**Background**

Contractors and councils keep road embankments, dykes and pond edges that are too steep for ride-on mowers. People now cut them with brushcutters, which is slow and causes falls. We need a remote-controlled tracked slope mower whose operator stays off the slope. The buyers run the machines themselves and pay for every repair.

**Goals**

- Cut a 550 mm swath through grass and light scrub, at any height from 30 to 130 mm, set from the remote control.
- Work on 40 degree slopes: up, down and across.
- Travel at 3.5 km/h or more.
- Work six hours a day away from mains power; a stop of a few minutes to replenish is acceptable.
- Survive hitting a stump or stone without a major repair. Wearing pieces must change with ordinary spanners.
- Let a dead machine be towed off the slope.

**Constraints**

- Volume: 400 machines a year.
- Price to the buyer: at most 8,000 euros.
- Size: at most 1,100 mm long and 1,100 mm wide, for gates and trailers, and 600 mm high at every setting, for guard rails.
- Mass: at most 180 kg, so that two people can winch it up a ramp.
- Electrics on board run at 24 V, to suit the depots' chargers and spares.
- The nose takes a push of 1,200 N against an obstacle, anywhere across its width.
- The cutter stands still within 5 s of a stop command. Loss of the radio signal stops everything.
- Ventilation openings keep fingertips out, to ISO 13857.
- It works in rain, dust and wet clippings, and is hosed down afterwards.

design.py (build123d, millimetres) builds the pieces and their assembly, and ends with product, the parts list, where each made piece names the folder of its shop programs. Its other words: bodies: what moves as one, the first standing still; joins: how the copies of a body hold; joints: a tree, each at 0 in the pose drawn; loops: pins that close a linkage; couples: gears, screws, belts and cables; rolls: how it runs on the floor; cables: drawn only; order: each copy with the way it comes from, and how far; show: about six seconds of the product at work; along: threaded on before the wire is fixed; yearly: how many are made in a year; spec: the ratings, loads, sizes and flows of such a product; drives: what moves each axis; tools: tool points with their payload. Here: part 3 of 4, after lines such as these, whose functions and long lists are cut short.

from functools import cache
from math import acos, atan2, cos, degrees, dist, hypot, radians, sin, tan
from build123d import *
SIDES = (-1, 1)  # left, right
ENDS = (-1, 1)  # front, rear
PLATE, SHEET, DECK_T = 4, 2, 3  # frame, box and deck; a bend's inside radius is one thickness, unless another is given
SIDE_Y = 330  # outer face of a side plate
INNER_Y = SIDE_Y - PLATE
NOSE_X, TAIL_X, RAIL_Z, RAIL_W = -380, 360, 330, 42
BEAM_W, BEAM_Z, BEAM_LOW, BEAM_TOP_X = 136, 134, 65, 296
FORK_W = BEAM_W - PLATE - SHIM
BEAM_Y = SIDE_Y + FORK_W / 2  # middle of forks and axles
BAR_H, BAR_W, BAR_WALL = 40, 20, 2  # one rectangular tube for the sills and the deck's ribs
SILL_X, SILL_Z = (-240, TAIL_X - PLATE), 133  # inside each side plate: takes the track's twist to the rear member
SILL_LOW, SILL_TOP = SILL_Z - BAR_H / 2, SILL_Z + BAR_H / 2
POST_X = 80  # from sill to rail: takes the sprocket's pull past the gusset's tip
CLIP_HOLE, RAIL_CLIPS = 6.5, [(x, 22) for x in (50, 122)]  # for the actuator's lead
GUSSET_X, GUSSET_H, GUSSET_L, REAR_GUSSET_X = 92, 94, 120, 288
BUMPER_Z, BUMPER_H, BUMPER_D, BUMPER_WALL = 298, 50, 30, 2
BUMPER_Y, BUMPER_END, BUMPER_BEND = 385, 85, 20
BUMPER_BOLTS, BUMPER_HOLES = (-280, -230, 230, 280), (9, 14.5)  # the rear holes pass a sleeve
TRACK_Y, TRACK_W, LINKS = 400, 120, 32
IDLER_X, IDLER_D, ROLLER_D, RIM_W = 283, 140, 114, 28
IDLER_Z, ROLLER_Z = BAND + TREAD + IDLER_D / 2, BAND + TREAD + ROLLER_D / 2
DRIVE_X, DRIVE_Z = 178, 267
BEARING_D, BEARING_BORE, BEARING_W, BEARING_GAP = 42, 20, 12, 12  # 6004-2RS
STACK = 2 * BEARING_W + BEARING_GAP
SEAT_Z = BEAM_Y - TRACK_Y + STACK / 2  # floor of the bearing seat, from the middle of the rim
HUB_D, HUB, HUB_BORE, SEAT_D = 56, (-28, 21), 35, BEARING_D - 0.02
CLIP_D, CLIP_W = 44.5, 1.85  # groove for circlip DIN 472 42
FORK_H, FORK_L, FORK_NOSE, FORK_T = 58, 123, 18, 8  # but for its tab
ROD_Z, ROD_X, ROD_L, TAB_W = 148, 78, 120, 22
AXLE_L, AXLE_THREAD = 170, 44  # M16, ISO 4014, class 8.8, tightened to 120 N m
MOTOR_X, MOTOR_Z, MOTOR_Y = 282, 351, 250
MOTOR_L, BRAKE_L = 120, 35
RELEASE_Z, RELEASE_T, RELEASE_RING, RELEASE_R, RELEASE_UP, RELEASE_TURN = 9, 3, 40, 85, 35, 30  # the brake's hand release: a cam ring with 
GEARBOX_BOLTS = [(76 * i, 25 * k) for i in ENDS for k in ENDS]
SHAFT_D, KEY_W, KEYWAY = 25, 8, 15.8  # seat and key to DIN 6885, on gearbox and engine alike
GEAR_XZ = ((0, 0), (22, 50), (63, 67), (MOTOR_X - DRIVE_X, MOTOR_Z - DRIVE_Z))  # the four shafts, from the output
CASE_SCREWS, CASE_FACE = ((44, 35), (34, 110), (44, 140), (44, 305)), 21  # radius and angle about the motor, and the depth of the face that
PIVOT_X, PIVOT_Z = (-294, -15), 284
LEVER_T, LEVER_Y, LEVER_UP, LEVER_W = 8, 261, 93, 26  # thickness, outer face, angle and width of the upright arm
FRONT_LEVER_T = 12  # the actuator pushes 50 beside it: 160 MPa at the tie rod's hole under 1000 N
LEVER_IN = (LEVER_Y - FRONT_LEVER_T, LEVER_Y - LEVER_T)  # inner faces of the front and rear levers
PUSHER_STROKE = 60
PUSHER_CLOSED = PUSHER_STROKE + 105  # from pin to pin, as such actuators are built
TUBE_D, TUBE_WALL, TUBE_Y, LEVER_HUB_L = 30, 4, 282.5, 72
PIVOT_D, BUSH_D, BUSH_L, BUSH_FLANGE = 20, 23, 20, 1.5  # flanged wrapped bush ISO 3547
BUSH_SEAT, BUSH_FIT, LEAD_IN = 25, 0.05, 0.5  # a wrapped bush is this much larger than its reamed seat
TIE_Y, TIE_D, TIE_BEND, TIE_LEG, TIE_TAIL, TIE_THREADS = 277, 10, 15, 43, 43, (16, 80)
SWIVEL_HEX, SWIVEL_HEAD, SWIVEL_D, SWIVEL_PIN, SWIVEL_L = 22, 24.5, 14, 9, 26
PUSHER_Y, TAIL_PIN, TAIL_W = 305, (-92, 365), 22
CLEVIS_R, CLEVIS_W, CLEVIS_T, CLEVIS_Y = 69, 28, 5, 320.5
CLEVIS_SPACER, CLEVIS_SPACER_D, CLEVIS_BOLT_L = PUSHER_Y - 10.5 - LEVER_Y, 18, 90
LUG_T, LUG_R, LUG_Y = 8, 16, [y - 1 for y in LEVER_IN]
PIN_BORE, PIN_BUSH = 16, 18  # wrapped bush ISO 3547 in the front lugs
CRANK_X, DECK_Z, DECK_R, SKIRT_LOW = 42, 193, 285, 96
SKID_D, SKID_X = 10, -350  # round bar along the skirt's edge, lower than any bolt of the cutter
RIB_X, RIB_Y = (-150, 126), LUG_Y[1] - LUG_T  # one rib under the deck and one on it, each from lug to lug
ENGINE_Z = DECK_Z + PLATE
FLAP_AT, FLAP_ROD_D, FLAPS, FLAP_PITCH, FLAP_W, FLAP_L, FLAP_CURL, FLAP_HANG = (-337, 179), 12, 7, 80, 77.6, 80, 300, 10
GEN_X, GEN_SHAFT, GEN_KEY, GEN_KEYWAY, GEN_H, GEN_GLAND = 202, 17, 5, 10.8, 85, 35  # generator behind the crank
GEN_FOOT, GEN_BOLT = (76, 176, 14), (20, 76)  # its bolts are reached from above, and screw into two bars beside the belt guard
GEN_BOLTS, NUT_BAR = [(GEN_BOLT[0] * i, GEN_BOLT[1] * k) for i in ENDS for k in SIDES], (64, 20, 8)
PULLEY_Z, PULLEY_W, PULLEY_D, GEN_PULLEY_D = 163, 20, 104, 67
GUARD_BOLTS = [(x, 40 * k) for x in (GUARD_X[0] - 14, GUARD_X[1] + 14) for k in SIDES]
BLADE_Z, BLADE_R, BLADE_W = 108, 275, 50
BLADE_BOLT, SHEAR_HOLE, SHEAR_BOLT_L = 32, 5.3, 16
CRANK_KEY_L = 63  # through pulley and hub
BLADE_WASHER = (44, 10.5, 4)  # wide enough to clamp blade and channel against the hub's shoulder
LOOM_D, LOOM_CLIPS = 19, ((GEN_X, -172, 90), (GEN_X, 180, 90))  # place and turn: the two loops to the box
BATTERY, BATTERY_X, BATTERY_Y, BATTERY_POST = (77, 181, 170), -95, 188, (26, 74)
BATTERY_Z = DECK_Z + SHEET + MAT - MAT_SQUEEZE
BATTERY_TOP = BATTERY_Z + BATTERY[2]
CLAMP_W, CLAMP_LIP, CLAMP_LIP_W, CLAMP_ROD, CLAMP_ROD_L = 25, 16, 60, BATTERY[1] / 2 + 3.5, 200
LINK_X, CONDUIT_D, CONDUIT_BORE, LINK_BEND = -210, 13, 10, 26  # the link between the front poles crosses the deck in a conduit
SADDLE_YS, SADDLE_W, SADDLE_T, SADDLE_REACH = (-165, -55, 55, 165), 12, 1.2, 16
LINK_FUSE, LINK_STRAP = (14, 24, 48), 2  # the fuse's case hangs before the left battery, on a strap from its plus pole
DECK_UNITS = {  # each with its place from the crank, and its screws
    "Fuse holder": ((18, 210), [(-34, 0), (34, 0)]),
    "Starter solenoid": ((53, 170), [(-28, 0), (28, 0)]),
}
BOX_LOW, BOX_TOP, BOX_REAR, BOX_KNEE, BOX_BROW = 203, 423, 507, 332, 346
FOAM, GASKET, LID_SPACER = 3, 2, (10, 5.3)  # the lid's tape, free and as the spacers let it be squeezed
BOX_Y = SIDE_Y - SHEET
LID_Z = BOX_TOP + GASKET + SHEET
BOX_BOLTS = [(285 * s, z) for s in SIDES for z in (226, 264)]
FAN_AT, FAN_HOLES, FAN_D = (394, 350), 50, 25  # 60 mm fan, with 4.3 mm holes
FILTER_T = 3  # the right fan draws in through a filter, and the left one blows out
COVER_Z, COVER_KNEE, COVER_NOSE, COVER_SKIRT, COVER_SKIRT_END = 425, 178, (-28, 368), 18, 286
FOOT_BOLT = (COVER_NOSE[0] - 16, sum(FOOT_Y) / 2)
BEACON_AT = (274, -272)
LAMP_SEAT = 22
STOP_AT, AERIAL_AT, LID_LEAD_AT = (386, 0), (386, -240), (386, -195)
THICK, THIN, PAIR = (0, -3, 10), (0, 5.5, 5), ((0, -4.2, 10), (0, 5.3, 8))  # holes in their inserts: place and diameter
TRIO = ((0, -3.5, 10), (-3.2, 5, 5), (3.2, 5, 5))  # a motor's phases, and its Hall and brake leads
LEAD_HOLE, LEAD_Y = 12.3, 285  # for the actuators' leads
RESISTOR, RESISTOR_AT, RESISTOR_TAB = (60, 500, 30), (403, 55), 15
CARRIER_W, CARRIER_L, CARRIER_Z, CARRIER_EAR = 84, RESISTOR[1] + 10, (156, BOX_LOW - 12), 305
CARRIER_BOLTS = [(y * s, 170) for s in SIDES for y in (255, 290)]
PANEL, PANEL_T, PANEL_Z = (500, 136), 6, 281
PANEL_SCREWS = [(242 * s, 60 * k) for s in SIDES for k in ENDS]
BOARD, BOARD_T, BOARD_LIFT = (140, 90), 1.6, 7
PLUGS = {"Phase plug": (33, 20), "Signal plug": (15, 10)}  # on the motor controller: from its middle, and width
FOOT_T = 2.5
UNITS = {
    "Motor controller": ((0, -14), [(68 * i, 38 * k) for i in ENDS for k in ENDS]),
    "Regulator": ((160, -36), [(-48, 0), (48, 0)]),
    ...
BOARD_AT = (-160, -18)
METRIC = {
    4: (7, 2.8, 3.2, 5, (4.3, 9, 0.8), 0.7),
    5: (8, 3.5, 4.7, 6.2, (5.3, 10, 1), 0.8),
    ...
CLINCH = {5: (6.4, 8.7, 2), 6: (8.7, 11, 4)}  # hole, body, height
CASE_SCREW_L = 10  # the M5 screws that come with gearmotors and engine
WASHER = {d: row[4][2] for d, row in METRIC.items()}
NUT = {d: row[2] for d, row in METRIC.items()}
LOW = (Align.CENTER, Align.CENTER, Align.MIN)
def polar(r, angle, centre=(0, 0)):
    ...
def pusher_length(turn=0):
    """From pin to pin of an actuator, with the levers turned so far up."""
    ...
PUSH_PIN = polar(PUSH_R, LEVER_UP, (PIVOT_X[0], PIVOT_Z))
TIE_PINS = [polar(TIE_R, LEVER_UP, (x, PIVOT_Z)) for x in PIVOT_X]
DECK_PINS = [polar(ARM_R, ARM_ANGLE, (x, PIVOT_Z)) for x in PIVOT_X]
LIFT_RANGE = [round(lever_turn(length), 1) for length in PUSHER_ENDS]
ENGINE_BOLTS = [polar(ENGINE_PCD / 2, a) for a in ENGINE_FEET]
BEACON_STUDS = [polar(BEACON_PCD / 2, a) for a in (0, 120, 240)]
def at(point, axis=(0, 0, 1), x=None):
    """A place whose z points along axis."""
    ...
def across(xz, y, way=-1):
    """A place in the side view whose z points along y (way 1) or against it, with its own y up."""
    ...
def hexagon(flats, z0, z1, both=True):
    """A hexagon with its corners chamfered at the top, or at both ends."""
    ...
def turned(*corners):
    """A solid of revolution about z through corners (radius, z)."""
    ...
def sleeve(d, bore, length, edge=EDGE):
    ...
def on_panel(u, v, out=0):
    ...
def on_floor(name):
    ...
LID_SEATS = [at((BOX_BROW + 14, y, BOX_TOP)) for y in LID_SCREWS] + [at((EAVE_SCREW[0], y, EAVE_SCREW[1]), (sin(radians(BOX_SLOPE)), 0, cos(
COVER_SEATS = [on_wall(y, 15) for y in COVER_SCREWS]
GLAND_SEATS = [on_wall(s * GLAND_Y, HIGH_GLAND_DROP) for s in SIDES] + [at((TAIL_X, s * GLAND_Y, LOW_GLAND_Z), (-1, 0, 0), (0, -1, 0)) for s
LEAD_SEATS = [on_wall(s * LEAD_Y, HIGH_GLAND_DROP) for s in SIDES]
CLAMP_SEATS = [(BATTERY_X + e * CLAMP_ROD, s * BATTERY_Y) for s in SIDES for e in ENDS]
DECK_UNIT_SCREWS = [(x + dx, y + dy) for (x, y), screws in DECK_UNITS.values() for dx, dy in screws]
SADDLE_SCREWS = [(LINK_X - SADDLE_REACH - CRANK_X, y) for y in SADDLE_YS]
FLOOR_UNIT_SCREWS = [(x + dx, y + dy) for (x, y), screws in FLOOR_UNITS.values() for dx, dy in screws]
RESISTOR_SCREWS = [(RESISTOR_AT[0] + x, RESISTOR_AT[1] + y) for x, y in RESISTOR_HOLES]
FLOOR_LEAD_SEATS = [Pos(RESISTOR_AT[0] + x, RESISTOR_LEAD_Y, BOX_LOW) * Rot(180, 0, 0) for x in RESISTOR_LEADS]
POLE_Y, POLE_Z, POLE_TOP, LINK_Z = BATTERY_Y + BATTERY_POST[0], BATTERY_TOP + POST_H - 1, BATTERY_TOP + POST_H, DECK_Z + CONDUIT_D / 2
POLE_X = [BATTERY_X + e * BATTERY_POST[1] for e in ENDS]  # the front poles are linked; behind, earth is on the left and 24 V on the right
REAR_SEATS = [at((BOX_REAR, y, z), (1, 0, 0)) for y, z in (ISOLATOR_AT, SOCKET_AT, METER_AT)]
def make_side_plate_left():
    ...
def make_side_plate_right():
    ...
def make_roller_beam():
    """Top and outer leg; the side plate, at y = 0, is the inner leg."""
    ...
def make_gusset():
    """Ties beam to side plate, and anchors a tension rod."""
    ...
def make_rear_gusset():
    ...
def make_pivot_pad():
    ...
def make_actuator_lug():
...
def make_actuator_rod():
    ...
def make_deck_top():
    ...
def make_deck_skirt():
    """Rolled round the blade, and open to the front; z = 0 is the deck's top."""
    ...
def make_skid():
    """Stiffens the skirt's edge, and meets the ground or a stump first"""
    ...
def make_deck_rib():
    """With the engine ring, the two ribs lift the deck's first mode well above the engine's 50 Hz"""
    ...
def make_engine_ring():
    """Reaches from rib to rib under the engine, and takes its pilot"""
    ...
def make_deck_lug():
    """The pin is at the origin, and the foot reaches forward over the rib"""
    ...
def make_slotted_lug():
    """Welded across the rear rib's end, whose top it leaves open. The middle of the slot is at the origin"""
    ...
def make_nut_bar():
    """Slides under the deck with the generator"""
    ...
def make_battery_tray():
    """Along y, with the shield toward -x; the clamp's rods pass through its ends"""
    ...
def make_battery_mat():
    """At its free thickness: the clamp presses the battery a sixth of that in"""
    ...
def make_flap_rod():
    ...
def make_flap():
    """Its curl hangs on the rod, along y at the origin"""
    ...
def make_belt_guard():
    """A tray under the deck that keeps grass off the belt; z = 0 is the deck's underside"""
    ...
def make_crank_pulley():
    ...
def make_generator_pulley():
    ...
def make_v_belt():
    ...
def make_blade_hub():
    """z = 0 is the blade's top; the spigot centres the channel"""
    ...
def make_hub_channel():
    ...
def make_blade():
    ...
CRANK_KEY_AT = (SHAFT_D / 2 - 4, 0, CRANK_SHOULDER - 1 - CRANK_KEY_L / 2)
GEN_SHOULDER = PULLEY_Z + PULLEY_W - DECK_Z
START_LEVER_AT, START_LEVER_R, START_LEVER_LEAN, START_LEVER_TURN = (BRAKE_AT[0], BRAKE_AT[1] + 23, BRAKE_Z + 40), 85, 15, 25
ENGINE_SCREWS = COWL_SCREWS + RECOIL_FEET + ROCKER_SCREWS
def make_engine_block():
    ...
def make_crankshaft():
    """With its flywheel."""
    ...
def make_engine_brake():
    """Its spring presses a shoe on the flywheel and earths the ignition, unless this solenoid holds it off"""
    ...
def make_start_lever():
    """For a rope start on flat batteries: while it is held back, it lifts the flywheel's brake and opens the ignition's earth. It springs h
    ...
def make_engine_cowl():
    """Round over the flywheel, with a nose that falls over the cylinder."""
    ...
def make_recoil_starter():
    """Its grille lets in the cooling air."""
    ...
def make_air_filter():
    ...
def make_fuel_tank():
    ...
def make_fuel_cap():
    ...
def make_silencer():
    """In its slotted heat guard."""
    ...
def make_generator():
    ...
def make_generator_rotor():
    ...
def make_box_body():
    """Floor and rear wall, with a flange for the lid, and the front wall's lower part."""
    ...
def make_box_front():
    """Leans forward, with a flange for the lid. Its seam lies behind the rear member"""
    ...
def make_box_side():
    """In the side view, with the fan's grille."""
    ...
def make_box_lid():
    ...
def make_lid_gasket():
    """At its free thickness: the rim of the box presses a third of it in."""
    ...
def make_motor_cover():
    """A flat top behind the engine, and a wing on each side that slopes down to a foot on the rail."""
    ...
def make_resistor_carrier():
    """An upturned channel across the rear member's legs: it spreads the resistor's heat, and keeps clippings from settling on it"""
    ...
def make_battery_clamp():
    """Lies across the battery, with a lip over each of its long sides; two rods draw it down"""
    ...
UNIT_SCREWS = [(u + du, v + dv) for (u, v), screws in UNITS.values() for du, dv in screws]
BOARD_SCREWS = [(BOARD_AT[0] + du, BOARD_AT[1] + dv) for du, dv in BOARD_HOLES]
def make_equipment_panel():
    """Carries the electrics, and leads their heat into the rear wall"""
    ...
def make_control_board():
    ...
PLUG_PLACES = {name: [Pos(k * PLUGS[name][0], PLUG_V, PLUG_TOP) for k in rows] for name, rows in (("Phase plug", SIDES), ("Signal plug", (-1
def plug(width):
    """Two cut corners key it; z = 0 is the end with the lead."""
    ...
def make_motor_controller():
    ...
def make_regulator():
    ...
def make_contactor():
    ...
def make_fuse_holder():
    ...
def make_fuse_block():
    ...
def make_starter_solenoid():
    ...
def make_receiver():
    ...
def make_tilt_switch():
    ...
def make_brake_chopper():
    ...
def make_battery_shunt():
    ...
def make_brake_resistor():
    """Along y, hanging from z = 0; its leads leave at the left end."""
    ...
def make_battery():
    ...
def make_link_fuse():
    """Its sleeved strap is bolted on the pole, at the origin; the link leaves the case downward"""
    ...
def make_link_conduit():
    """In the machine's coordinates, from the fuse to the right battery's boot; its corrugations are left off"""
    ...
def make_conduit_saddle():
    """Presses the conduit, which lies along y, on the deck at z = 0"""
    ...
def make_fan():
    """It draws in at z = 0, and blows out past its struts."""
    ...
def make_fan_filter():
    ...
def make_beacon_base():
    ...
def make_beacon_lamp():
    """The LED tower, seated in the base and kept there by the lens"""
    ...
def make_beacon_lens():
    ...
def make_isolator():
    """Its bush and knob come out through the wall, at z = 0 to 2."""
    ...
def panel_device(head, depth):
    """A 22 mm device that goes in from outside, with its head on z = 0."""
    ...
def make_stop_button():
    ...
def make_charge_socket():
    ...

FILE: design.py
def make_voltmeter():
    return panel_device([(14.5, 0), (14.5, 9, 2), (0, 9)], 26)


def flat_nut(d, flats, height):
    with BuildPart() as part:
        add(hexagon(flats, 0, height))
        Hole(d / 2)
    return part.part


def make_aerial():
    """Its whip is folded forward."""
    with BuildPart() as part:
        add(turned((0, -11), (3, -11), (3, 0), (7, 0), (7, 22, 2), (0, 22)))
        with Locations(at((8, 0, 16), (-1, 0, 0))):
            add(turned((0, -4), (5, -4, 2), (5, 20), (3.5, 72, 2), (0, 72)))
    return part.part


def gland(*holes):
    """Split, so that leads go in with their plugs on; its insert grips and seals them. z = 0 is the sheet's outer face."""
    with BuildPart() as part:
        add(turned((0, -10), (12.5, -10), (12.5, 24, 3), (0, 24)))
        add(hexagon(30, 0, 5))
        add(hexagon(30, 8, 20))
        for x, y, d in holes:
            with Locations((x, y)):
                Hole(d / 2)
    return part.part


def make_lead_grommet():
    """Stretched round its 5 mm lead. z = 0 is the sheet's outer face."""
    r = LEAD_HOLE / 2
    return turned((2.5, 2), (r + 2, 2), (r + 2, 0), (r, 0), (r, -SHEET), (r + 1.2, -SHEET), (r, -SHEET - 2), (2.5, -SHEET - 2))


def cable_clip(bore, grip):
    """A cable tie on a barbed foot, pushed through a sheet of this thickness; its loop lies along x, 2 above z = 0."""
    r = CLIP_HOLE / 2 - 0.1
    with BuildPart() as part:
        add(turned((0, 1.5), (6, 1.5), (6, 0), (r, 0), (r, -grip), (r + 0.7, -grip), (r - 1, -grip - 4), (0, -grip - 4)))
        with Locations((0, 0, -grip - 4)):
            Box(2, 10, grip + 4, align=LOW, mode=Mode.SUBTRACT)
        with Locations(at((-2.5, 0, 2 + bore / 2), (1, 0, 0))):
            add(sleeve(bore + 3, bore, 5, 0))
    return part.part


# ---------------------------------------------------------------- standard parts


def shank(d, length):
    return turned((0, 0), (d / 2, 0), (d / 2, 0.6 - length), (d / 2 - 0.6, -length), (0, -length))


@cache
def bolt(d, length):
    with BuildPart() as part:
        add(hexagon(METRIC[d][0], 0, METRIC[d][1]))
        add(shank(d, length))
    return part.part


@cache
def nut(d, locking=False):
    flats, _, height, over = METRIC[d][:4]
    with BuildPart() as part:
        add(hexagon(flats, 0, height))
        if locking:
            with Locations((0, 0, height)):
                Cone(0.47 * flats, 0.4 * flats, over - height, align=LOW)
        Hole(d / 2)
    return part.part


@cache
def washer(d):
    bore, outside, thickness = METRIC[d][4]
    return sleeve(outside, bore, thickness, 0)


@cache
def screw(d, length, head, height, socket):
    """A round head with a hexagon socket of this size, or with a cross recess."""
    with BuildPart() as part:
        add(turned((0, 0), (head / 2, 0), (head / 2, height * (0.2 if socket else 0.45)), (head * 0.42, height * (0.55 if socket else 0.8)), (head * (0.22 if socket else 0.3), height), (0, height)))
        add(shank(d, length))
        with BuildSketch(Plane.XY.offset(height)):
            if socket:
                RegularPolygon(socket / 2, 6, major_radius=False)
            else:
                Rectangle(0.9 * d, 0.2 * d)
                Rectangle(0.2 * d, 0.9 * d)
        extrude(amount=-0.6 * height, mode=Mode.SUBTRACT)
    return part.part


@cache
def clinch_nut(d):
    hole, body, height = CLINCH[d]
    return turned((d / 2, -0.9), (hole / 2, -0.9), (hole / 2, 0), (body / 2, 0), (body / 2, height), (d / 2, height))


def make_tension_rod():
    return shank(10, ROD_L)


def key(width, height, length):
    with BuildPart() as part:
        Box(height, width, length, align=(Align.MIN, Align.CENTER, Align.CENTER))
    return part.part


def make_circlip():
    with BuildPart() as part:
        with BuildSketch():
            Circle(CLIP_D / 2)
            Circle(HUB_BORE / 2 + 1, mode=Mode.SUBTRACT)
            Rectangle(CLIP_D, 8, align=(Align.MIN, Align.CENTER), mode=Mode.SUBTRACT)
        extrude(amount=1.75)
    return part.part


def make_pivot_bush():
    bore, outside = PIVOT_D / 2 + 0.03, (BUSH_D + BUSH_FIT) / 2
    return turned((bore, BUSH_FLANGE), (TUBE_D / 2, BUSH_FLANGE), (TUBE_D / 2, 0), (outside, 0), (outside, -BUSH_L), (bore, -BUSH_L))


# ---------------------------------------------------------------- places; left comes before right, front before rear

FLIP = Rot(180, 0, 0)
AXLES = [(s, (e * IDLER_X, IDLER_Z)) for s in SIDES for e in ENDS] + [(s, (0, ROLLER_Z)) for s in SIDES]
WHEELS = [across(xz, s * TRACK_Y, s) for s, xz in AXLES]
BEARINGS = [w * Pos(0, 0, z) for w in WHEELS for z in (SEAT_Z - BEARING_W, SEAT_Z - STACK)]
RODS = [at((e * ROD_X, s * BEAM_Y, ROD_Z), (-e, 0, 0), (0, 0, 1)) for s in SIDES for e in ENDS]
ROD_NUTS = [ROD_X - x + k * t / 2 - (k < 0) * NUT[10] for x, t in ((GUSSET_X, PLATE), (IDLER_X - FORK_L, FORK_T)) for k in (1, -1)]
DRIVE = (DRIVE_X, DRIVE_Z)
GEARBOXES = [across(DRIVE, s * INNER_Y, -s) for s in SIDES]
OUTPUTS = [at((DRIVE_X, s * INNER_Y, DRIVE_Z), (0, -s, 0), (-s, 0, 0)) for s in SIDES]
LAYSHAFTS = [(DRIVE_X + x, DRIVE_Z + z) for x, z in GEAR_XZ[1:3]]
MOTORS = [across((MOTOR_X, MOTOR_Z), s * MOTOR_Y, -s) for s in SIDES]
FRONT_PIVOT, REAR_PIVOT = [(x, PIVOT_Z) for x in PIVOT_X]
HUB_Y = INNER_Y - LEVER_T - BUSH_FLANGE - 0.5
PUSH_WAY = ((PUSH_PIN[0] - TAIL_PIN[0]) / pusher_length(), 0, (PUSH_PIN[1] - TAIL_PIN[1]) / pusher_length())
PUSHERS = [at((TAIL_PIN[0], s * PUSHER_Y, TAIL_PIN[1]), (0, s, 0), PUSH_WAY) for s in SIDES]
LUG_GAP = TAIL_W / 2 + 0.5
SWIVELS = [at((TIE_PINS[1][0], s * (LEVER_Y + 0.5), TIE_PINS[1][1]), (0, s, 0), (0, 0, 1)) for s in SIDES]
PINS = [across(xz, s * y, -s) for s in SIDES for xz, y in zip(DECK_PINS, LEVER_IN)]
PIN_SEATS = [across(xz, s * LEVER_Y, s) for s in SIDES for xz in DECK_PINS]
SPACER_SEATS = [w * place for w in WHEELS for place in (Pos(0, 0, SEAT_Z), Pos(0, 0, SEAT_Z - STACK) * FLIP)]
DECK, ENGINE, GENERATOR = Pos(CRANK_X, 0, DECK_Z), Pos(CRANK_X, 0, ENGINE_Z), Pos(CRANK_X + GEN_X, 0, DECK_Z)
BLADE = Pos(CRANK_X, 0, BLADE_Z)
BELT_Z = PULLEY_Z + PULLEY_W / 2
FLAP_YS = [(k - (FLAPS - 1) / 2) * FLAP_PITCH for k in range(FLAPS)]
BEACON, LID = Pos(*BEACON_AT, COVER_Z), Pos(0, 0, LID_Z)
DECK_SEATS = [DECK * Pos(x, y, -DECK_T) * FLIP for x, y in ENGINE_BOLTS] + [GENERATOR * Pos(x, y, GEN_FOOT[2]) for x, y in GEN_BOLTS]
BUMPER_SEATS = [at((NOSE_X - BUMPER_D, y, BUMPER_Z), (-1, 0, 0)) for y in BUMPER_BOLTS]
BOX_SEATS = [at((TAIL_X - PLATE, y, z), (-1, 0, 0)) for y, z in BOX_BOLTS]
FOOT_SEATS = [Pos(FOOT_BOLT[0], s * FOOT_BOLT[1], RAIL_Z + SHEET) for s in SIDES]
GUARD_SEATS = [DECK * Pos(x, y, -DECK_T - SHEET) * FLIP for x, y in GUARD_BOLTS]
BLADE_SEATS = [BLADE * Pos(x, 0, 0) * FLIP for x in (-BLADE_BOLT, BLADE_BOLT, 0)]
RAIL_CLIP_SEATS = [Pos(x, s * (SIDE_Y - inset), RAIL_Z) for s in SIDES for x, inset in RAIL_CLIPS]
LOOM_SEATS = [DECK * Pos(x, y) * Rot(0, 0, turn) for x, y, turn in LOOM_CLIPS]
BATTERIES = [Pos(BATTERY_X, s * BATTERY_Y) * Rot(0, 0, 90 * s) for s in SIDES]
POLE_SEATS = [Pos(x, s * POLE_Y, POLE_TOP + LINK_STRAP * (s < 0 and x == POLE_X[0])) for s in SIDES for x in POLE_X]
# Each M4 through screw with its grip: the deck's units, the conduit's saddles, the units on the box's floor
THROUGH_SEATS = ([(DECK * Pos(x, y, FOOT_T), FOOT_T + DECK_T) for x, y in DECK_UNIT_SCREWS] + [(DECK * Pos(x, y, SADDLE_T), SADDLE_T + DECK_T) for x, y in SADDLE_SCREWS]
                 + [(Pos(x, y, BOX_LOW) * FLIP, FOOT_T + SHEET) for x, y in FLOOR_UNIT_SCREWS])
RESISTOR_SEATS = [Pos(x, y, CARRIER_Z[1]) for x, y in RESISTOR_SCREWS]
CARRIER_SEATS = [at((TAIL_X + SHEET, y, z), (1, 0, 0)) for y, z in CARRIER_BOLTS]
FANS = [across(FAN_AT, y, -1) for y in (FAN_D - BOX_Y, BOX_Y - FILTER_T)]  # both blow to the left
FAN_SEATS = [across(FAN_AT, s * SIDE_Y, s) * Pos(i * FAN_HOLES / 2, k * FAN_HOLES / 2) for s in SIDES for i in ENDS for k in ENDS]


def up(z):
    return Pos(0, 0, z)


def copies(piece, places):
    return [place * piece for place in places]

# In the cover; in the deck for the battery clamps and the belt guard; in the engine ring for the guard; in the rails for the cover's feet; in the resistor's carrier
CLINCH_SEATS = ([p * up(SHEET) for p in COVER_SEATS] + [Pos(x, y, DECK_Z - DECK_T) * FLIP for x, y in CLAMP_SEATS] + [DECK * Pos(*xy) for xy in GUARD_BOLTS[2:]]
                + [ENGINE * Pos(*xy) for xy in GUARD_BOLTS[:2]] + [p * up(-SHEET - PLATE) * FLIP for p in FOOT_SEATS] + CARRIER_SEATS)


if __name__ == "__main__":
    assembly = Compound(children=[
        Pos(0, -SIDE_Y, 0) * make_side_plate_left(),  # Side plate left-1
        Pos(0, SIDE_Y, 0) * make_side_plate_right(),  # Side plate right-1
        *copies(make_roller_beam(), [Pos(0, s * SIDE_Y, 0) * Rot(0, 0, 90 + 90 * s) for s in SIDES]),  # Roller beam
        *copies(make_gusset(), [at((e * GUSSET_X, s * SIDE_Y, BEAM_Z), (s, 0, 0), (0, s, 0)) for s in SIDES for e in ENDS]),  # Gusset
        *copies(make_rear_gusset(), [at((REAR_GUSSET_X, s * SIDE_Y, BEAM_Z), (s, 0, 0), (0, s, 0)) for s in SIDES]),  # Rear gusset
        *copies(make_actuator_lug(), [across(TAIL_PIN, s * (PUSHER_Y + k * (LUG_GAP + PLATE / 2))) for s in SIDES for k in (1, -1)]),  # Actuator lug
        *copies(make_pivot_pad(), [across(REAR_PIVOT, s * INNER_Y, -s) for s in SIDES]),  # Pivot pad
        Pos(NOSE_X, 0, 0) * make_front_member(),  # Front member-1
        Pos(TAIL_X, 0, 0) * make_rear_member(),  # Rear member-1
        *copies(make_sill(), [at((sum(SILL_X) / 2, s * (INNER_Y - BAR_W / 2), SILL_Z), (1, 0, 0)) for s in SIDES]),  # Sill
        *copies(make_post(), [at((POST_X, s * INNER_Y, SILL_TOP), (-s, 0, 0), (0, -s, 0)) for s in SIDES]),  # Post
        Pos(NOSE_X - BUMPER_D, 0, BUMPER_Z) * make_bumper_bar(),  # Bumper bar-1
        *copies(make_bumper_end(), [Pos(NOSE_X - BUMPER_D, s * BUMPER_Y, BUMPER_Z) * Rot(0, 0, -s * BUMPER_BEND) * Rot(90 - 90 * s, 0, 0) for s in SIDES]),  # Bumper end
        *copies(make_bumper_sleeve(), [p * up(-BUMPER_D) for p in BUMPER_SEATS]),  # Bumper sleeve
        *copies(washer(8), BUMPER_SEATS + BOX_SEATS),  # Washer M8
        *copies(sleeve(24, 8.4, 2, 0), [p * up(-PLATE - SHEET) * FLIP for p in BOX_SEATS]),  # Box washer
        *copies(bolt(8, 50), [p * up(WASHER[8]) for p in BUMPER_SEATS]),  # Bumper bolt
        *copies(bolt(8, 25), [p * up(WASHER[8]) for p in BOX_SEATS]),  # Box bolt
        *copies(nut(8, True), [p * up(-BUMPER_D - PLATE) * FLIP for p in BUMPER_SEATS] + [p * up(-PLATE - SHEET - 2) * FLIP for p in BOX_SEATS]),  # Lock nut M8

        *copies(make_track(), [across((0, 0), s * TRACK_Y) for s in SIDES]),  # Track
        *copies(make_idler(), WHEELS[:4]),  # Idler
        *copies(make_roller(), WHEELS[4:]),  # Roller
        *copies(sleeve(BEARING_D, 27.5, BEARING_W, 0.3), BEARINGS),  # Bearing outer ring
        *copies(sleeve(27, BEARING_BORE, BEARING_W, 0), BEARINGS),  # Bearing inner ring
        *copies(make_bearing_spacer(), [w * up(SEAT_Z - BEARING_W - BEARING_GAP) for w in WHEELS]),  # Bearing spacer
        *copies(make_circlip(), [w * up(SEAT_Z - STACK) * FLIP for w in WHEELS]),  # Circlip
        *copies(make_idler_spacer(), SPACER_SEATS[:8]),  # Idler spacer
        *copies(make_roller_spacer(), SPACER_SEATS[8:]),  # Roller spacer
        *copies(make_fork_cheek(), [across((e * IDLER_X, IDLER_Z), s * BEAM_Y + k * (FORK_W - PLATE) / 2, -e) for s in SIDES for e in ENDS for k in SIDES]),  # Fork cheek
        *copies(make_fork_plate(), [at((e * (IDLER_X - FORK_L), s * BEAM_Y, IDLER_Z), (1, 0, 0)) for s in SIDES for e in ENDS]),  # Fork plate
        *copies(washer(16), [across(xz, s * y, s * k) for y, k in ((SIDE_Y + BEAM_W, 1), (INNER_Y, -1)) for s, xz in AXLES]),  # Washer M16
        *copies(bolt(16, AXLE_L), [across(xz, s * (SIDE_Y + BEAM_W + WASHER[16]), s) for s, xz in AXLES]),  # Axle bolt
        *copies(make_axle_shim(), [across(xz, s * (SIDE_Y + FORK_W), s) for s, xz in AXLES]),  # Axle shim
        *copies(nut(16, True), [across(xz, s * (INNER_Y - WASHER[16]), -s) for s, xz in AXLES]),  # Axle nut
        *copies(make_tension_rod(), RODS),  # Tension rod
        *copies(nut(10), [rod * up(z) for rod in RODS for z in ROD_NUTS]),  # Tension nut

        GEARBOXES[0] * make_gearbox_left(),  # Gearbox left-1
        GEARBOXES[1] * make_gearbox_right(),  # Gearbox right-1
        *copies(make_output_shaft(), OUTPUTS),  # Output shaft
        *copies(make_gearbox_bearing(), [g * up(z) for g in GEARBOXES for z in (-32, 6)]),  # Gearbox bearing
        *copies(make_gearbox_seal(), [g * up(-40) for g in GEARBOXES]),  # Gearbox seal
        *copies(bolt(5, CASE_SCREW_L), [across(polar(*place, (MOTOR_X, MOTOR_Z)), s * (INNER_Y - CASE_FACE), s) for s in SIDES for place in CASE_SCREWS]),  # Gearbox screw
        *copies(make_slow_layshaft(), [across(LAYSHAFTS[0], s * INNER_Y, -s) for s in SIDES]),  # Slow layshaft
        *copies(make_fast_layshaft(), [across(LAYSHAFTS[1], s * INNER_Y, -s) for s in SIDES]),  # Fast layshaft
        *copies(make_motor_housing(), MOTORS),  # Motor housing
        *copies(make_motor_stator(), MOTORS),  # Motor stator
        *copies(make_motor_rotor(), MOTORS),  # Motor rotor
        *copies(make_hall_board(), [m * up(MOTOR_L - 11.6) for m in MOTORS]),  # Hall board
        *copies(make_motor_brake(), [m * up(MOTOR_L) for m in MOTORS]),  # Motor brake
        *copies(make_brake_release(), [m * up(MOTOR_L + RELEASE_Z) * Rot(0, 0, s * (90 - RELEASE_UP)) for s, m in zip(SIDES, MOTORS)]),  # Brake release
        *copies(bolt(8, 16), [across((DRIVE_X + x, DRIVE_Z + z), s * SIDE_Y, s) for s in SIDES for x, z in GEARBOX_BOLTS]),  # Gearbox bolt
        *copies(key(KEY_W, 7, 40), [o * Pos(SHAFT_D / 2 - 4, 0, (SHOULDER + HUB_END) / 2) for o in OUTPUTS]),  # Key
        *copies(make_sprocket(), [across(DRIVE, s * TRACK_Y, s) for s in SIDES]),  # Sprocket
        *copies(washer(20), [o * up(HUB_END) * FLIP for o in OUTPUTS]),  # Washer M20
        *copies(nut(20, True), [o * up(HUB_END - WASHER[20]) * FLIP for o in OUTPUTS]),  # Sprocket nut

        across(FRONT_PIVOT, 0) * make_torque_tube(),  # Torque tube-1
        across(FRONT_PIVOT, 0) * make_pivot_shaft(),  # Pivot shaft-1
        *copies(make_pivot_spacer(), [across(FRONT_PIVOT, s * INNER_Y, -s) for s in SIDES]),  # Pivot spacer
        *copies(make_front_lever(), [across(FRONT_PIVOT, s * (LEVER_Y - FRONT_LEVER_T / 2)) for s in SIDES]),  # Front lever
        *copies(make_lever_clevis(), [Pos(PUSH_PIN[0], s * CLEVIS_Y, PUSH_PIN[1]) * Rot(0, 90 - LEVER_UP, 0) * Rot(0, 0, 90 + 90 * s) for s in SIDES]),  # Lever clevis
        *copies(make_rear_lever(), [across(REAR_PIVOT, s * (LEVER_Y - LEVER_T / 2)) for s in SIDES]),  # Rear lever
        *copies(make_lever_hub(), [across(REAR_PIVOT, s * HUB_Y, -s) for s in SIDES]),  # Lever hub
        *copies(make_lever_stud(), [across(REAR_PIVOT, s * (INNER_Y - LEVER_T), s) for s in SIDES]),  # Lever stud
        *copies(make_pivot_bush(), [across(FRONT_PIVOT, s * TUBE_Y, s) for s in SIDES] + [across(REAR_PIVOT, s * y, s * k) for s in SIDES for y, k in ((HUB_Y, 1), (HUB_Y - LEVER_HUB_L, -1))]),  # Pivot bush
        *copies(washer(12), [across(FRONT_PIVOT, s * SIDE_Y, s) for s in SIDES]),  # Washer M12
        *copies(bolt(12, 70), [across(FRONT_PIVOT, s * (SIDE_Y + WASHER[12]), s) for s in SIDES]),  # Shaft bolt
        *copies(bolt(12, 25), [across(REAR_PIVOT, s * INNER_Y, s) for s in SIDES]),  # Pivot bolt
        *copies(make_tie_rod(), [Pos(TIE_PINS[0][0], s * TIE_Y, TIE_PINS[0][1]) * Rot(90 + 90 * s, 0, 0) for s in SIDES]),  # Tie rod
        *copies(make_swivel(), SWIVELS),  # Swivel
        *copies(nut(10), [at((TIE_PINS[1][0] + e * SWIVEL_HEX / 2, s * TIE_Y, TIE_PINS[1][1]), (e, 0, 0), (0, 0, 1)) for s in SIDES for e in ENDS]),  # Levelling nut
        *copies(washer(10), [p * up(-SWIVEL_PIN) * FLIP for p in SWIVELS] + PIN_SEATS),  # Washer M10
        *copies(nut(10, True), [across(TIE_PINS[0], s * (LEVER_IN[0] - 0.5), -s) for s in SIDES] + [p * up(-SWIVEL_PIN - WASHER[10]) * FLIP for p in SWIVELS]),  # Tie nut
        *copies(make_actuator_body(), PUSHERS),  # Actuator body
        *copies(make_actuator_tail(), PUSHERS),  # Actuator tail
        *copies(make_actuator_rod(), PUSHERS),  # Actuator rod
        *copies(bolt(8, 45), [across(TAIL_PIN, s * (PUSHER_Y + LUG_GAP + PLATE), s) for s in SIDES]),  # Tail bolt
        *copies(bolt(8, CLEVIS_BOLT_L), [across(PUSH_PIN, s * CLEVIS_Y, s) for s in SIDES]),  # Clevis bolt
        *copies(make_clevis_spacer(), [across(PUSH_PIN, s * LEVER_Y, s) for s in SIDES]),  # Clevis spacer
        *copies(nut(8, True), [across(xz, s * y, -s) for xz, y in ((TAIL_PIN, PUSHER_Y - LUG_GAP - PLATE), (PUSH_PIN, LEVER_IN[0])) for s in SIDES]),  # Actuator nut
        *copies(sleeve(PIN_BUSH + BUSH_FIT, PIN_BORE + 0.02, LUG_T, 0), [across(DECK_PINS[0], s * LUG_Y[0], -s) for s in SIDES]),  # Pin bush
        *copies(make_deck_pin(), PINS),  # Deck pin
        *copies(bolt(10, 25), [p * up(WASHER[10]) for p in PIN_SEATS]),  # Pin bolt

        DECK * make_deck_top(),  # Deck top-1
        DECK * make_deck_skirt(),  # Deck skirt-1
        DECK * make_engine_ring(),  # Engine ring-1
        *copies(make_deck_rib(), [DECK * across((x, z), 0) for x, z in zip(RIB_X, (-DECK_T - BAR_H / 2, BAR_H / 2))]),  # Deck rib
        Pos(CRANK_X, 0, SKIRT_LOW + SKID_D / 2) * make_skid(),  # Skid-1
        *copies(make_deck_lug(), [across(DECK_PINS[0], s * (LUG_Y[0] - LUG_T / 2)) for s in SIDES]),  # Deck lug
        *copies(make_slotted_lug(), [across(DECK_PINS[1], s * (LUG_Y[1] - LUG_T / 2)) for s in SIDES]),  # Slotted lug
        *copies(cable_clip(LOOM_D, DECK_T), LOOM_SEATS),  # Loom clip
        across(FLAP_AT, 0) * make_flap_rod(),  # Flap rod-1
        *copies(make_flap(), [Pos(FLAP_AT[0], y, FLAP_AT[1]) * Rot(0, -FLAP_HANG, 0) for y in FLAP_YS]),  # Flap
        *copies(sleeve(20, 13, 2, 0), [across(FLAP_AT, (k - FLAPS / 2) * FLAP_PITCH + 1) for k in range(FLAPS + 1)]),  # Flap washer
        *copies(bolt(8, 16), [across(FLAP_AT, s * DECK_R, s) for s in SIDES]),  # Flap bolt
        ENGINE * make_engine_block(),  # Engine block-1
        ENGINE * make_crankshaft(),  # Crankshaft-1
        ENGINE * make_engine_brake(),  # Engine brake-1
        ENGINE * at(START_LEVER_AT, (0, -1, 0)) * Rot(0, 0, -START_LEVER_LEAN) * make_start_lever(),  # Start lever-1
        ENGINE * make_engine_cowl(),  # Engine cowl-1
        ENGINE * make_recoil_starter(),  # Recoil starter-1
        *copies(bolt(5, CASE_SCREW_L), [ENGINE * p for p in ENGINE_SCREWS]),  # Engine screw
        ENGINE * make_air_filter(),  # Air filter-1
        ENGINE * make_fuel_tank(),  # Fuel tank-1
        ENGINE * Pos(138, 62, 231) * make_fuel_cap(),  # Fuel cap-1
        ENGINE * make_silencer(),  # Silencer-1
        *copies(sleeve(18, 8.4, 2, 0), DECK_SEATS),  # Spring washer
        *copies(bolt(8, 25), [p * up(2) for p in DECK_SEATS[:3]]),  # Engine bolt
        GENERATOR * make_generator(),  # Generator-1
        GENERATOR * make_generator_rotor(),  # Generator rotor-1
        *copies(bolt(8, 30), [p * up(2) for p in DECK_SEATS[3:]]),  # Generator bolt
        *copies(make_nut_bar(), [GENERATOR * Pos(0, s * GEN_BOLT[1], -DECK_T) for s in SIDES]),  # Nut bar
        GENERATOR * Pos(GEN_SHAFT / 2 - 3, 0, GEN_SHOULDER - 9) * key(GEN_KEY, GEN_KEY, 14),  # Generator key-1
        Pos(CRANK_X + GEN_X, 0, BELT_Z) * make_generator_pulley(),  # Generator pulley-1
        Pos(CRANK_X + GEN_X, 0, PULLEY_Z) * FLIP * sleeve(22, 6.6, 2, 0),  # Pulley washer-1
        Pos(CRANK_X + GEN_X, 0, PULLEY_Z - 2) * FLIP * bolt(6, 16),  # Pulley bolt-1
        ENGINE * Pos(*CRANK_KEY_AT) * key(KEY_W, 7, CRANK_KEY_L),  # Crank key-1
        Pos(CRANK_X, 0, BELT_Z) * make_crank_pulley(),  # Crank pulley-1
        Pos(CRANK_X, 0, BELT_Z) * make_v_belt(),  # V-belt-1
        DECK * up(-DECK_T) * make_belt_guard(),  # Belt guard-1
        *copies(bolt(6, 16), GUARD_SEATS),  # Guard bolt
        BLADE * up(PLATE) * make_blade_hub(),  # Blade hub-1
        BLADE * up(PLATE) * make_hub_channel(),  # Hub channel-1
        BLADE * make_blade(),  # Blade-1
        *copies(bolt(5, SHEAR_BOLT_L), [p * up(WASHER[5]) for p in BLADE_SEATS[:2]]),  # Blade bolt
        *copies(nut(5, True), [p * up(-PLATE - DECK_T) * FLIP for p in BLADE_SEATS[:2]]),  # Blade nut
        BLADE_SEATS[2] * sleeve(*BLADE_WASHER, 0),  # Blade washer-1
        BLADE_SEATS[2] * up(BLADE_WASHER[2]) * bolt(10, 35),  # Crank bolt-1
        *copies(make_battery_tray(), [p * up(DECK_Z) for p in BATTERIES]),  # Battery tray
        *copies(make_battery_mat(), [p * up(DECK_Z + SHEET) for p in BATTERIES]),  # Battery mat
        *copies(make_battery(), [p * up(BATTERY_Z) for p in BATTERIES]),  # Battery
        *copies(make_battery_clamp(), [p * up(BATTERY_TOP) for p in BATTERIES]),  # Battery clamp
        *copies(shank(6, CLAMP_ROD_L), [Pos(x, y, BATTERY_TOP + 12) for x, y in CLAMP_SEATS]),  # Clamp rod
        *copies(nut(6, True), [Pos(x, y, BATTERY_TOP + SHEET) for x, y in CLAMP_SEATS]),  # Clamp nut
        DECK * Pos(*DECK_UNITS["Fuse holder"][0]) * make_fuse_holder(),  # Fuse holder-1
        DECK * Pos(*DECK_UNITS["Starter solenoid"][0]) * make_starter_solenoid(),  # Starter solenoid-1
        Pos(POLE_X[0], -POLE_Y, POLE_TOP) * make_link_fuse(),  # Link fuse-1
        *copies(washer(5), BLADE_SEATS[:2] + POLE_SEATS),  # Washer M5
        *copies(bolt(5, 10), [p * up(WASHER[5]) for p in POLE_SEATS]),  # Pole bolt
        Pos(0, 0, 0) * make_link_conduit(),  # Link conduit-1
        *copies(make_conduit_saddle(), [Pos(LINK_X, y, DECK_Z) for y in SADDLE_YS]),  # Conduit saddle
        *copies(screw(4, 12, 8, 3.1, 0), [p for p, _ in THROUGH_SEATS]),  # Through screw
        *copies(nut(4, True), [p * up(-grip) * FLIP for p, grip in THROUGH_SEATS]),  # Through nut

        Pos(0, 0, 0) * make_box_body(),  # Box body-1
        Pos(0, 0, 0) * make_box_front(),  # Box front-1
        *copies(make_box_side(), [across((0, 0), s * (SIDE_Y - SHEET / 2)) for s in SIDES]),  # Box side
        Pos(0, 0, 0) * make_box_lid(),  # Box lid-1
        Pos(0, 0, 0) * make_lid_gasket(),  # Lid gasket-1
        *copies(clinch_nut(5), [p * up(-SHEET) * FLIP for p in LID_SEATS] + RESISTOR_SEATS),  # Clinch nut M5
        *copies(sleeve(*LID_SPACER, GASKET, 0), LID_SEATS),  # Lid spacer
        *copies(screw(5, 10, 9.5, 2.75, 3), [p * up(GASKET + SHEET) for p in LID_SEATS]),  # Lid screw
        Pos(0, 0, 0) * make_motor_cover(),  # Motor cover-1
        *copies(clinch_nut(6), CLINCH_SEATS),  # Clinch nut M6
        *copies(screw(6, 10, 10.5, 3.3, 4), [p * up(-SHEET) * FLIP for p in COVER_SEATS]),  # Cover screw
        *copies(washer(6), FOOT_SEATS),  # Washer M6
        *copies(bolt(6, 16), [p * up(WASHER[6]) for p in FOOT_SEATS]),  # Foot bolt
        BEACON * make_beacon_base(),  # Beacon base-1
        BEACON * up(LAMP_SEAT) * make_beacon_lamp(),  # Beacon lamp-1
        BEACON * up(30) * make_beacon_lens(),  # Beacon lens-1
        *copies(nut(6, True), [BEACON * Pos(x, y, -SHEET) * FLIP for x, y in BEACON_STUDS]),  # Beacon nut
        *copies(make_fan(), FANS),  # Fan
        across(FAN_AT, BOX_Y) * make_fan_filter(),  # Fan filter-1
        *copies(screw(4, 40, 8, 3.1, 0), FAN_SEATS),  # Fan screw
        *copies(nut(4, True), [p * up(-SHEET - FAN_D - FILTER_T * (k > 3)) * FLIP for k, p in enumerate(FAN_SEATS)]),  # Fan nut
        *copies(gland(*TRIO), GLAND_SEATS[:2]),  # Motor gland
        GLAND_SEATS[3] * gland(THICK, THIN),  # Gland-1
        GLAND_SEATS[2] * gland(*PAIR),  # Generator gland-1
        *copies(flat_nut(25, 32, 6), [p * up(-SHEET) * FLIP for p in GLAND_SEATS]),  # Gland nut
        *copies(cable_clip(5, PLATE), RAIL_CLIP_SEATS),  # Lead clip
        *copies(make_lead_grommet(), [LID * Pos(*LID_LEAD_AT), *LEAD_SEATS, *FLOOR_LEAD_SEATS]),  # Lead grommet
        LID * Pos(*STOP_AT) * make_stop_button(),  # Stop button-1
        LID * Pos(*AERIAL_AT) * make_aerial(),  # Aerial-1
        LID * Pos(*AERIAL_AT, -SHEET) * FLIP * nut(6, True),  # Aerial nut-1
        REAR_SEATS[0] * up(-SHEET) * make_isolator(),  # Isolator-1
        REAR_SEATS[1] * make_charge_socket(),  # Charge socket-1
        REAR_SEATS[2] * make_voltmeter(),  # Voltmeter-1
        *copies(flat_nut(22, 26, 7), [REAR_SEATS[0]] + [p * up(-SHEET) * FLIP for p in (*REAR_SEATS[1:], LID * Pos(*STOP_AT) * Rot(0, 0, 90))]),  # Panel nut
        Pos(0, 0, 0) * make_resistor_carrier(),  # Resistor carrier-1
        *copies(bolt(6, 12), [p * up(-SHEET - PLATE) * FLIP for p in CARRIER_SEATS]),  # Carrier bolt
        Pos(*RESISTOR_AT, CARRIER_Z[1] - SHEET) * make_brake_resistor(),  # Brake resistor-1
        *copies(screw(5, 10, 9.5, 2.75, 3), [p * up(-SHEET - FOOT_T) * FLIP for p in RESISTOR_SEATS]),  # Resistor screw
        on_floor("Brake chopper") * make_brake_chopper(),  # Brake chopper-1
        on_floor("Battery shunt") * make_battery_shunt(),  # Battery shunt-1
        on_panel(0, 0) * make_equipment_panel(),  # Equipment panel-1
        *copies(screw(5, 8, 9.5, 2.75, 3), [on_panel(u, v, -PANEL_T - SHEET) * FLIP for u, v in PANEL_SCREWS]),  # Panel screw
        on_panel(*UNITS["Motor controller"][0]) * make_motor_controller(),  # Motor controller-1
        *copies(plug(PLUGS["Phase plug"][1]), [on_panel(*UNITS["Motor controller"][0]) * p for p in PLUG_PLACES["Phase plug"]]),  # Phase plug
        *copies(plug(PLUGS["Signal plug"][1]), [on_panel(*UNITS["Motor controller"][0]) * p for p in PLUG_PLACES["Signal plug"]]),  # Signal plug
        on_panel(*UNITS["Regulator"][0]) * make_regulator(),  # Regulator-1
        on_panel(*UNITS["Contactor"][0]) * make_contactor(),  # Contactor-1
        on_panel(*UNITS["Fuse block"][0]) * make_fuse_block(),  # Fuse block-1
        on_panel(*UNITS["Tilt switch"][0]) * make_tilt_switch(),  # Tilt switch-1
        on_panel(*UNITS["Receiver"][0]) * make_receiver(),  # Receiver-1

        *copies(screw(4, 8, 8, 3.1, 0), [on_panel(u, v, FOOT_T) for u, v in UNIT_SCREWS]),  # Unit screw
        on_panel(*BOARD_AT, BOARD_LIFT) * make_control_board(),  # Control board-1
        *copies(sleeve(6, 3.2, BOARD_LIFT, 0), [on_panel(u, v) for u, v in BOARD_SCREWS]),  # Board spacer
        *copies(screw(3, 14, 5.6, 2.4, 0), [on_panel(u, v, BOARD_LIFT + BOARD_T) for u, v in BOARD_SCREWS]),  # Board screw
    ])


# ---------------------------------------------------------------- product


def c(piece, *numbers):
    return [f"{piece}-{n}" for n in numbers or (1,)]


def n(piece, last, first=1):
    return c(piece, *range(first, last + 1))


def made(name, material, finish, **more):
    return {name: {"folder": name.lower().replace(" ", "_"), "material": material, "finish": finish, **more}}


def bought(name, what, finish=None, grams=None, **more):
    return {name: {"bought": what, **({"finish": finish} if finish else {}), **({"grams": grams} if grams else {}), **more}}


def thread(male, d, start, end, pitch=None):
    return {"male": male, "d": d, "pitch": pitch or METRIC[d][5], "from": list(start), "to": list(end)}


def axial(male, d, z0, z1, pitch=None, places=((0, 0),)):
    return [thread(male, d, (x, y, z0), (x, y, z1), pitch) for x, y in places]


def put(names, way=None, travel=None, **more):
    return {"put": names, **({"from": list(way), "travel": travel} if way else {}), **more}


def each(piece, places, travel, first=1):
    """Each copy comes in along its own axis."""
    return [put([f"{piece}-{first + k}"], tuple(round(v, 4) for v in Plane(place).z_dir), travel) for k, place in enumerate(places)]


def hinge(name, on, moves, point, axis=(0, -1, 0), **more):
    return {"name": name, "type": "hinge", "on": on, "moves": moves, "at": list(point), "axis": list(axis), **more}


def spot(xz, y):
    return [xz[0], y, xz[1]]


STEEL, IRON, ALUMINIUM = "mild steel S235", "ductile iron", "aluminium 5052-H32"
GREY, BLUE, BLACK, YELLOW_ZINC = "#8b8e8c paint", "#0f7cc8 paint", "#1d1e20 paint", "#c8a84e zinc steel"
GEARMOTOR = "brushless gear motor 24 V 800 W 3000 rpm, helical gearbox 26:1, Hall sensors, spring brake 24 V 3 N m with latching hand release and its 5 A switch"
ACTUATOR = f"linear actuator 24 V 50 W 1000 N 7 mm/s, {PUSHER_STROKE} mm stroke, {PUSHER_CLOSED} mm closed, self-locking lead screw, limit switches"
PETROL_ENGINE = "vertical-shaft petrol motor, one cylinder, 224 cc 4.5 kW, electric start 24 V, spring-applied flywheel brake 5 N m with release solenoid 24 V 0.8 A and hold-to-start hand lever"
ALTERNATOR = "permanent-magnet generator 28 V 1.5 kW"
UP, DOWN, FRONT, REAR, LEFT = (0, 0, 1), (0, 0, -1), (-1, 0, 0), (1, 0, 0), (0, -1, 0)
HANDS = (("left", -1, 1), ("right", 1, 2))
WHEEL_NAMES = [f"{hand} {end} idler" for hand in ("left", "right") for end in ("front", "rear")] + ["left roller", "right roller"]
WHEEL_COPIES = n("Idler", 4) + n("Roller", 2)
ENGINE_PARTS = [f"{p}-1" for p in ("Engine block", "Engine brake", "Engine cowl", "Recoil starter", "Air filter", "Fuel tank", "Fuel cap", "Silencer")] + n("Engine screw", len(ENGINE_SCREWS))
LUGS, GLANDS = n("Deck lug", 2) + n("Slotted lug", 2), n("Motor gland", 2) + c("Generator gland") + c("Gland")
SWING = [-LIFT_RANGE[1], -LIFT_RANGE[0]]

pieces = {}
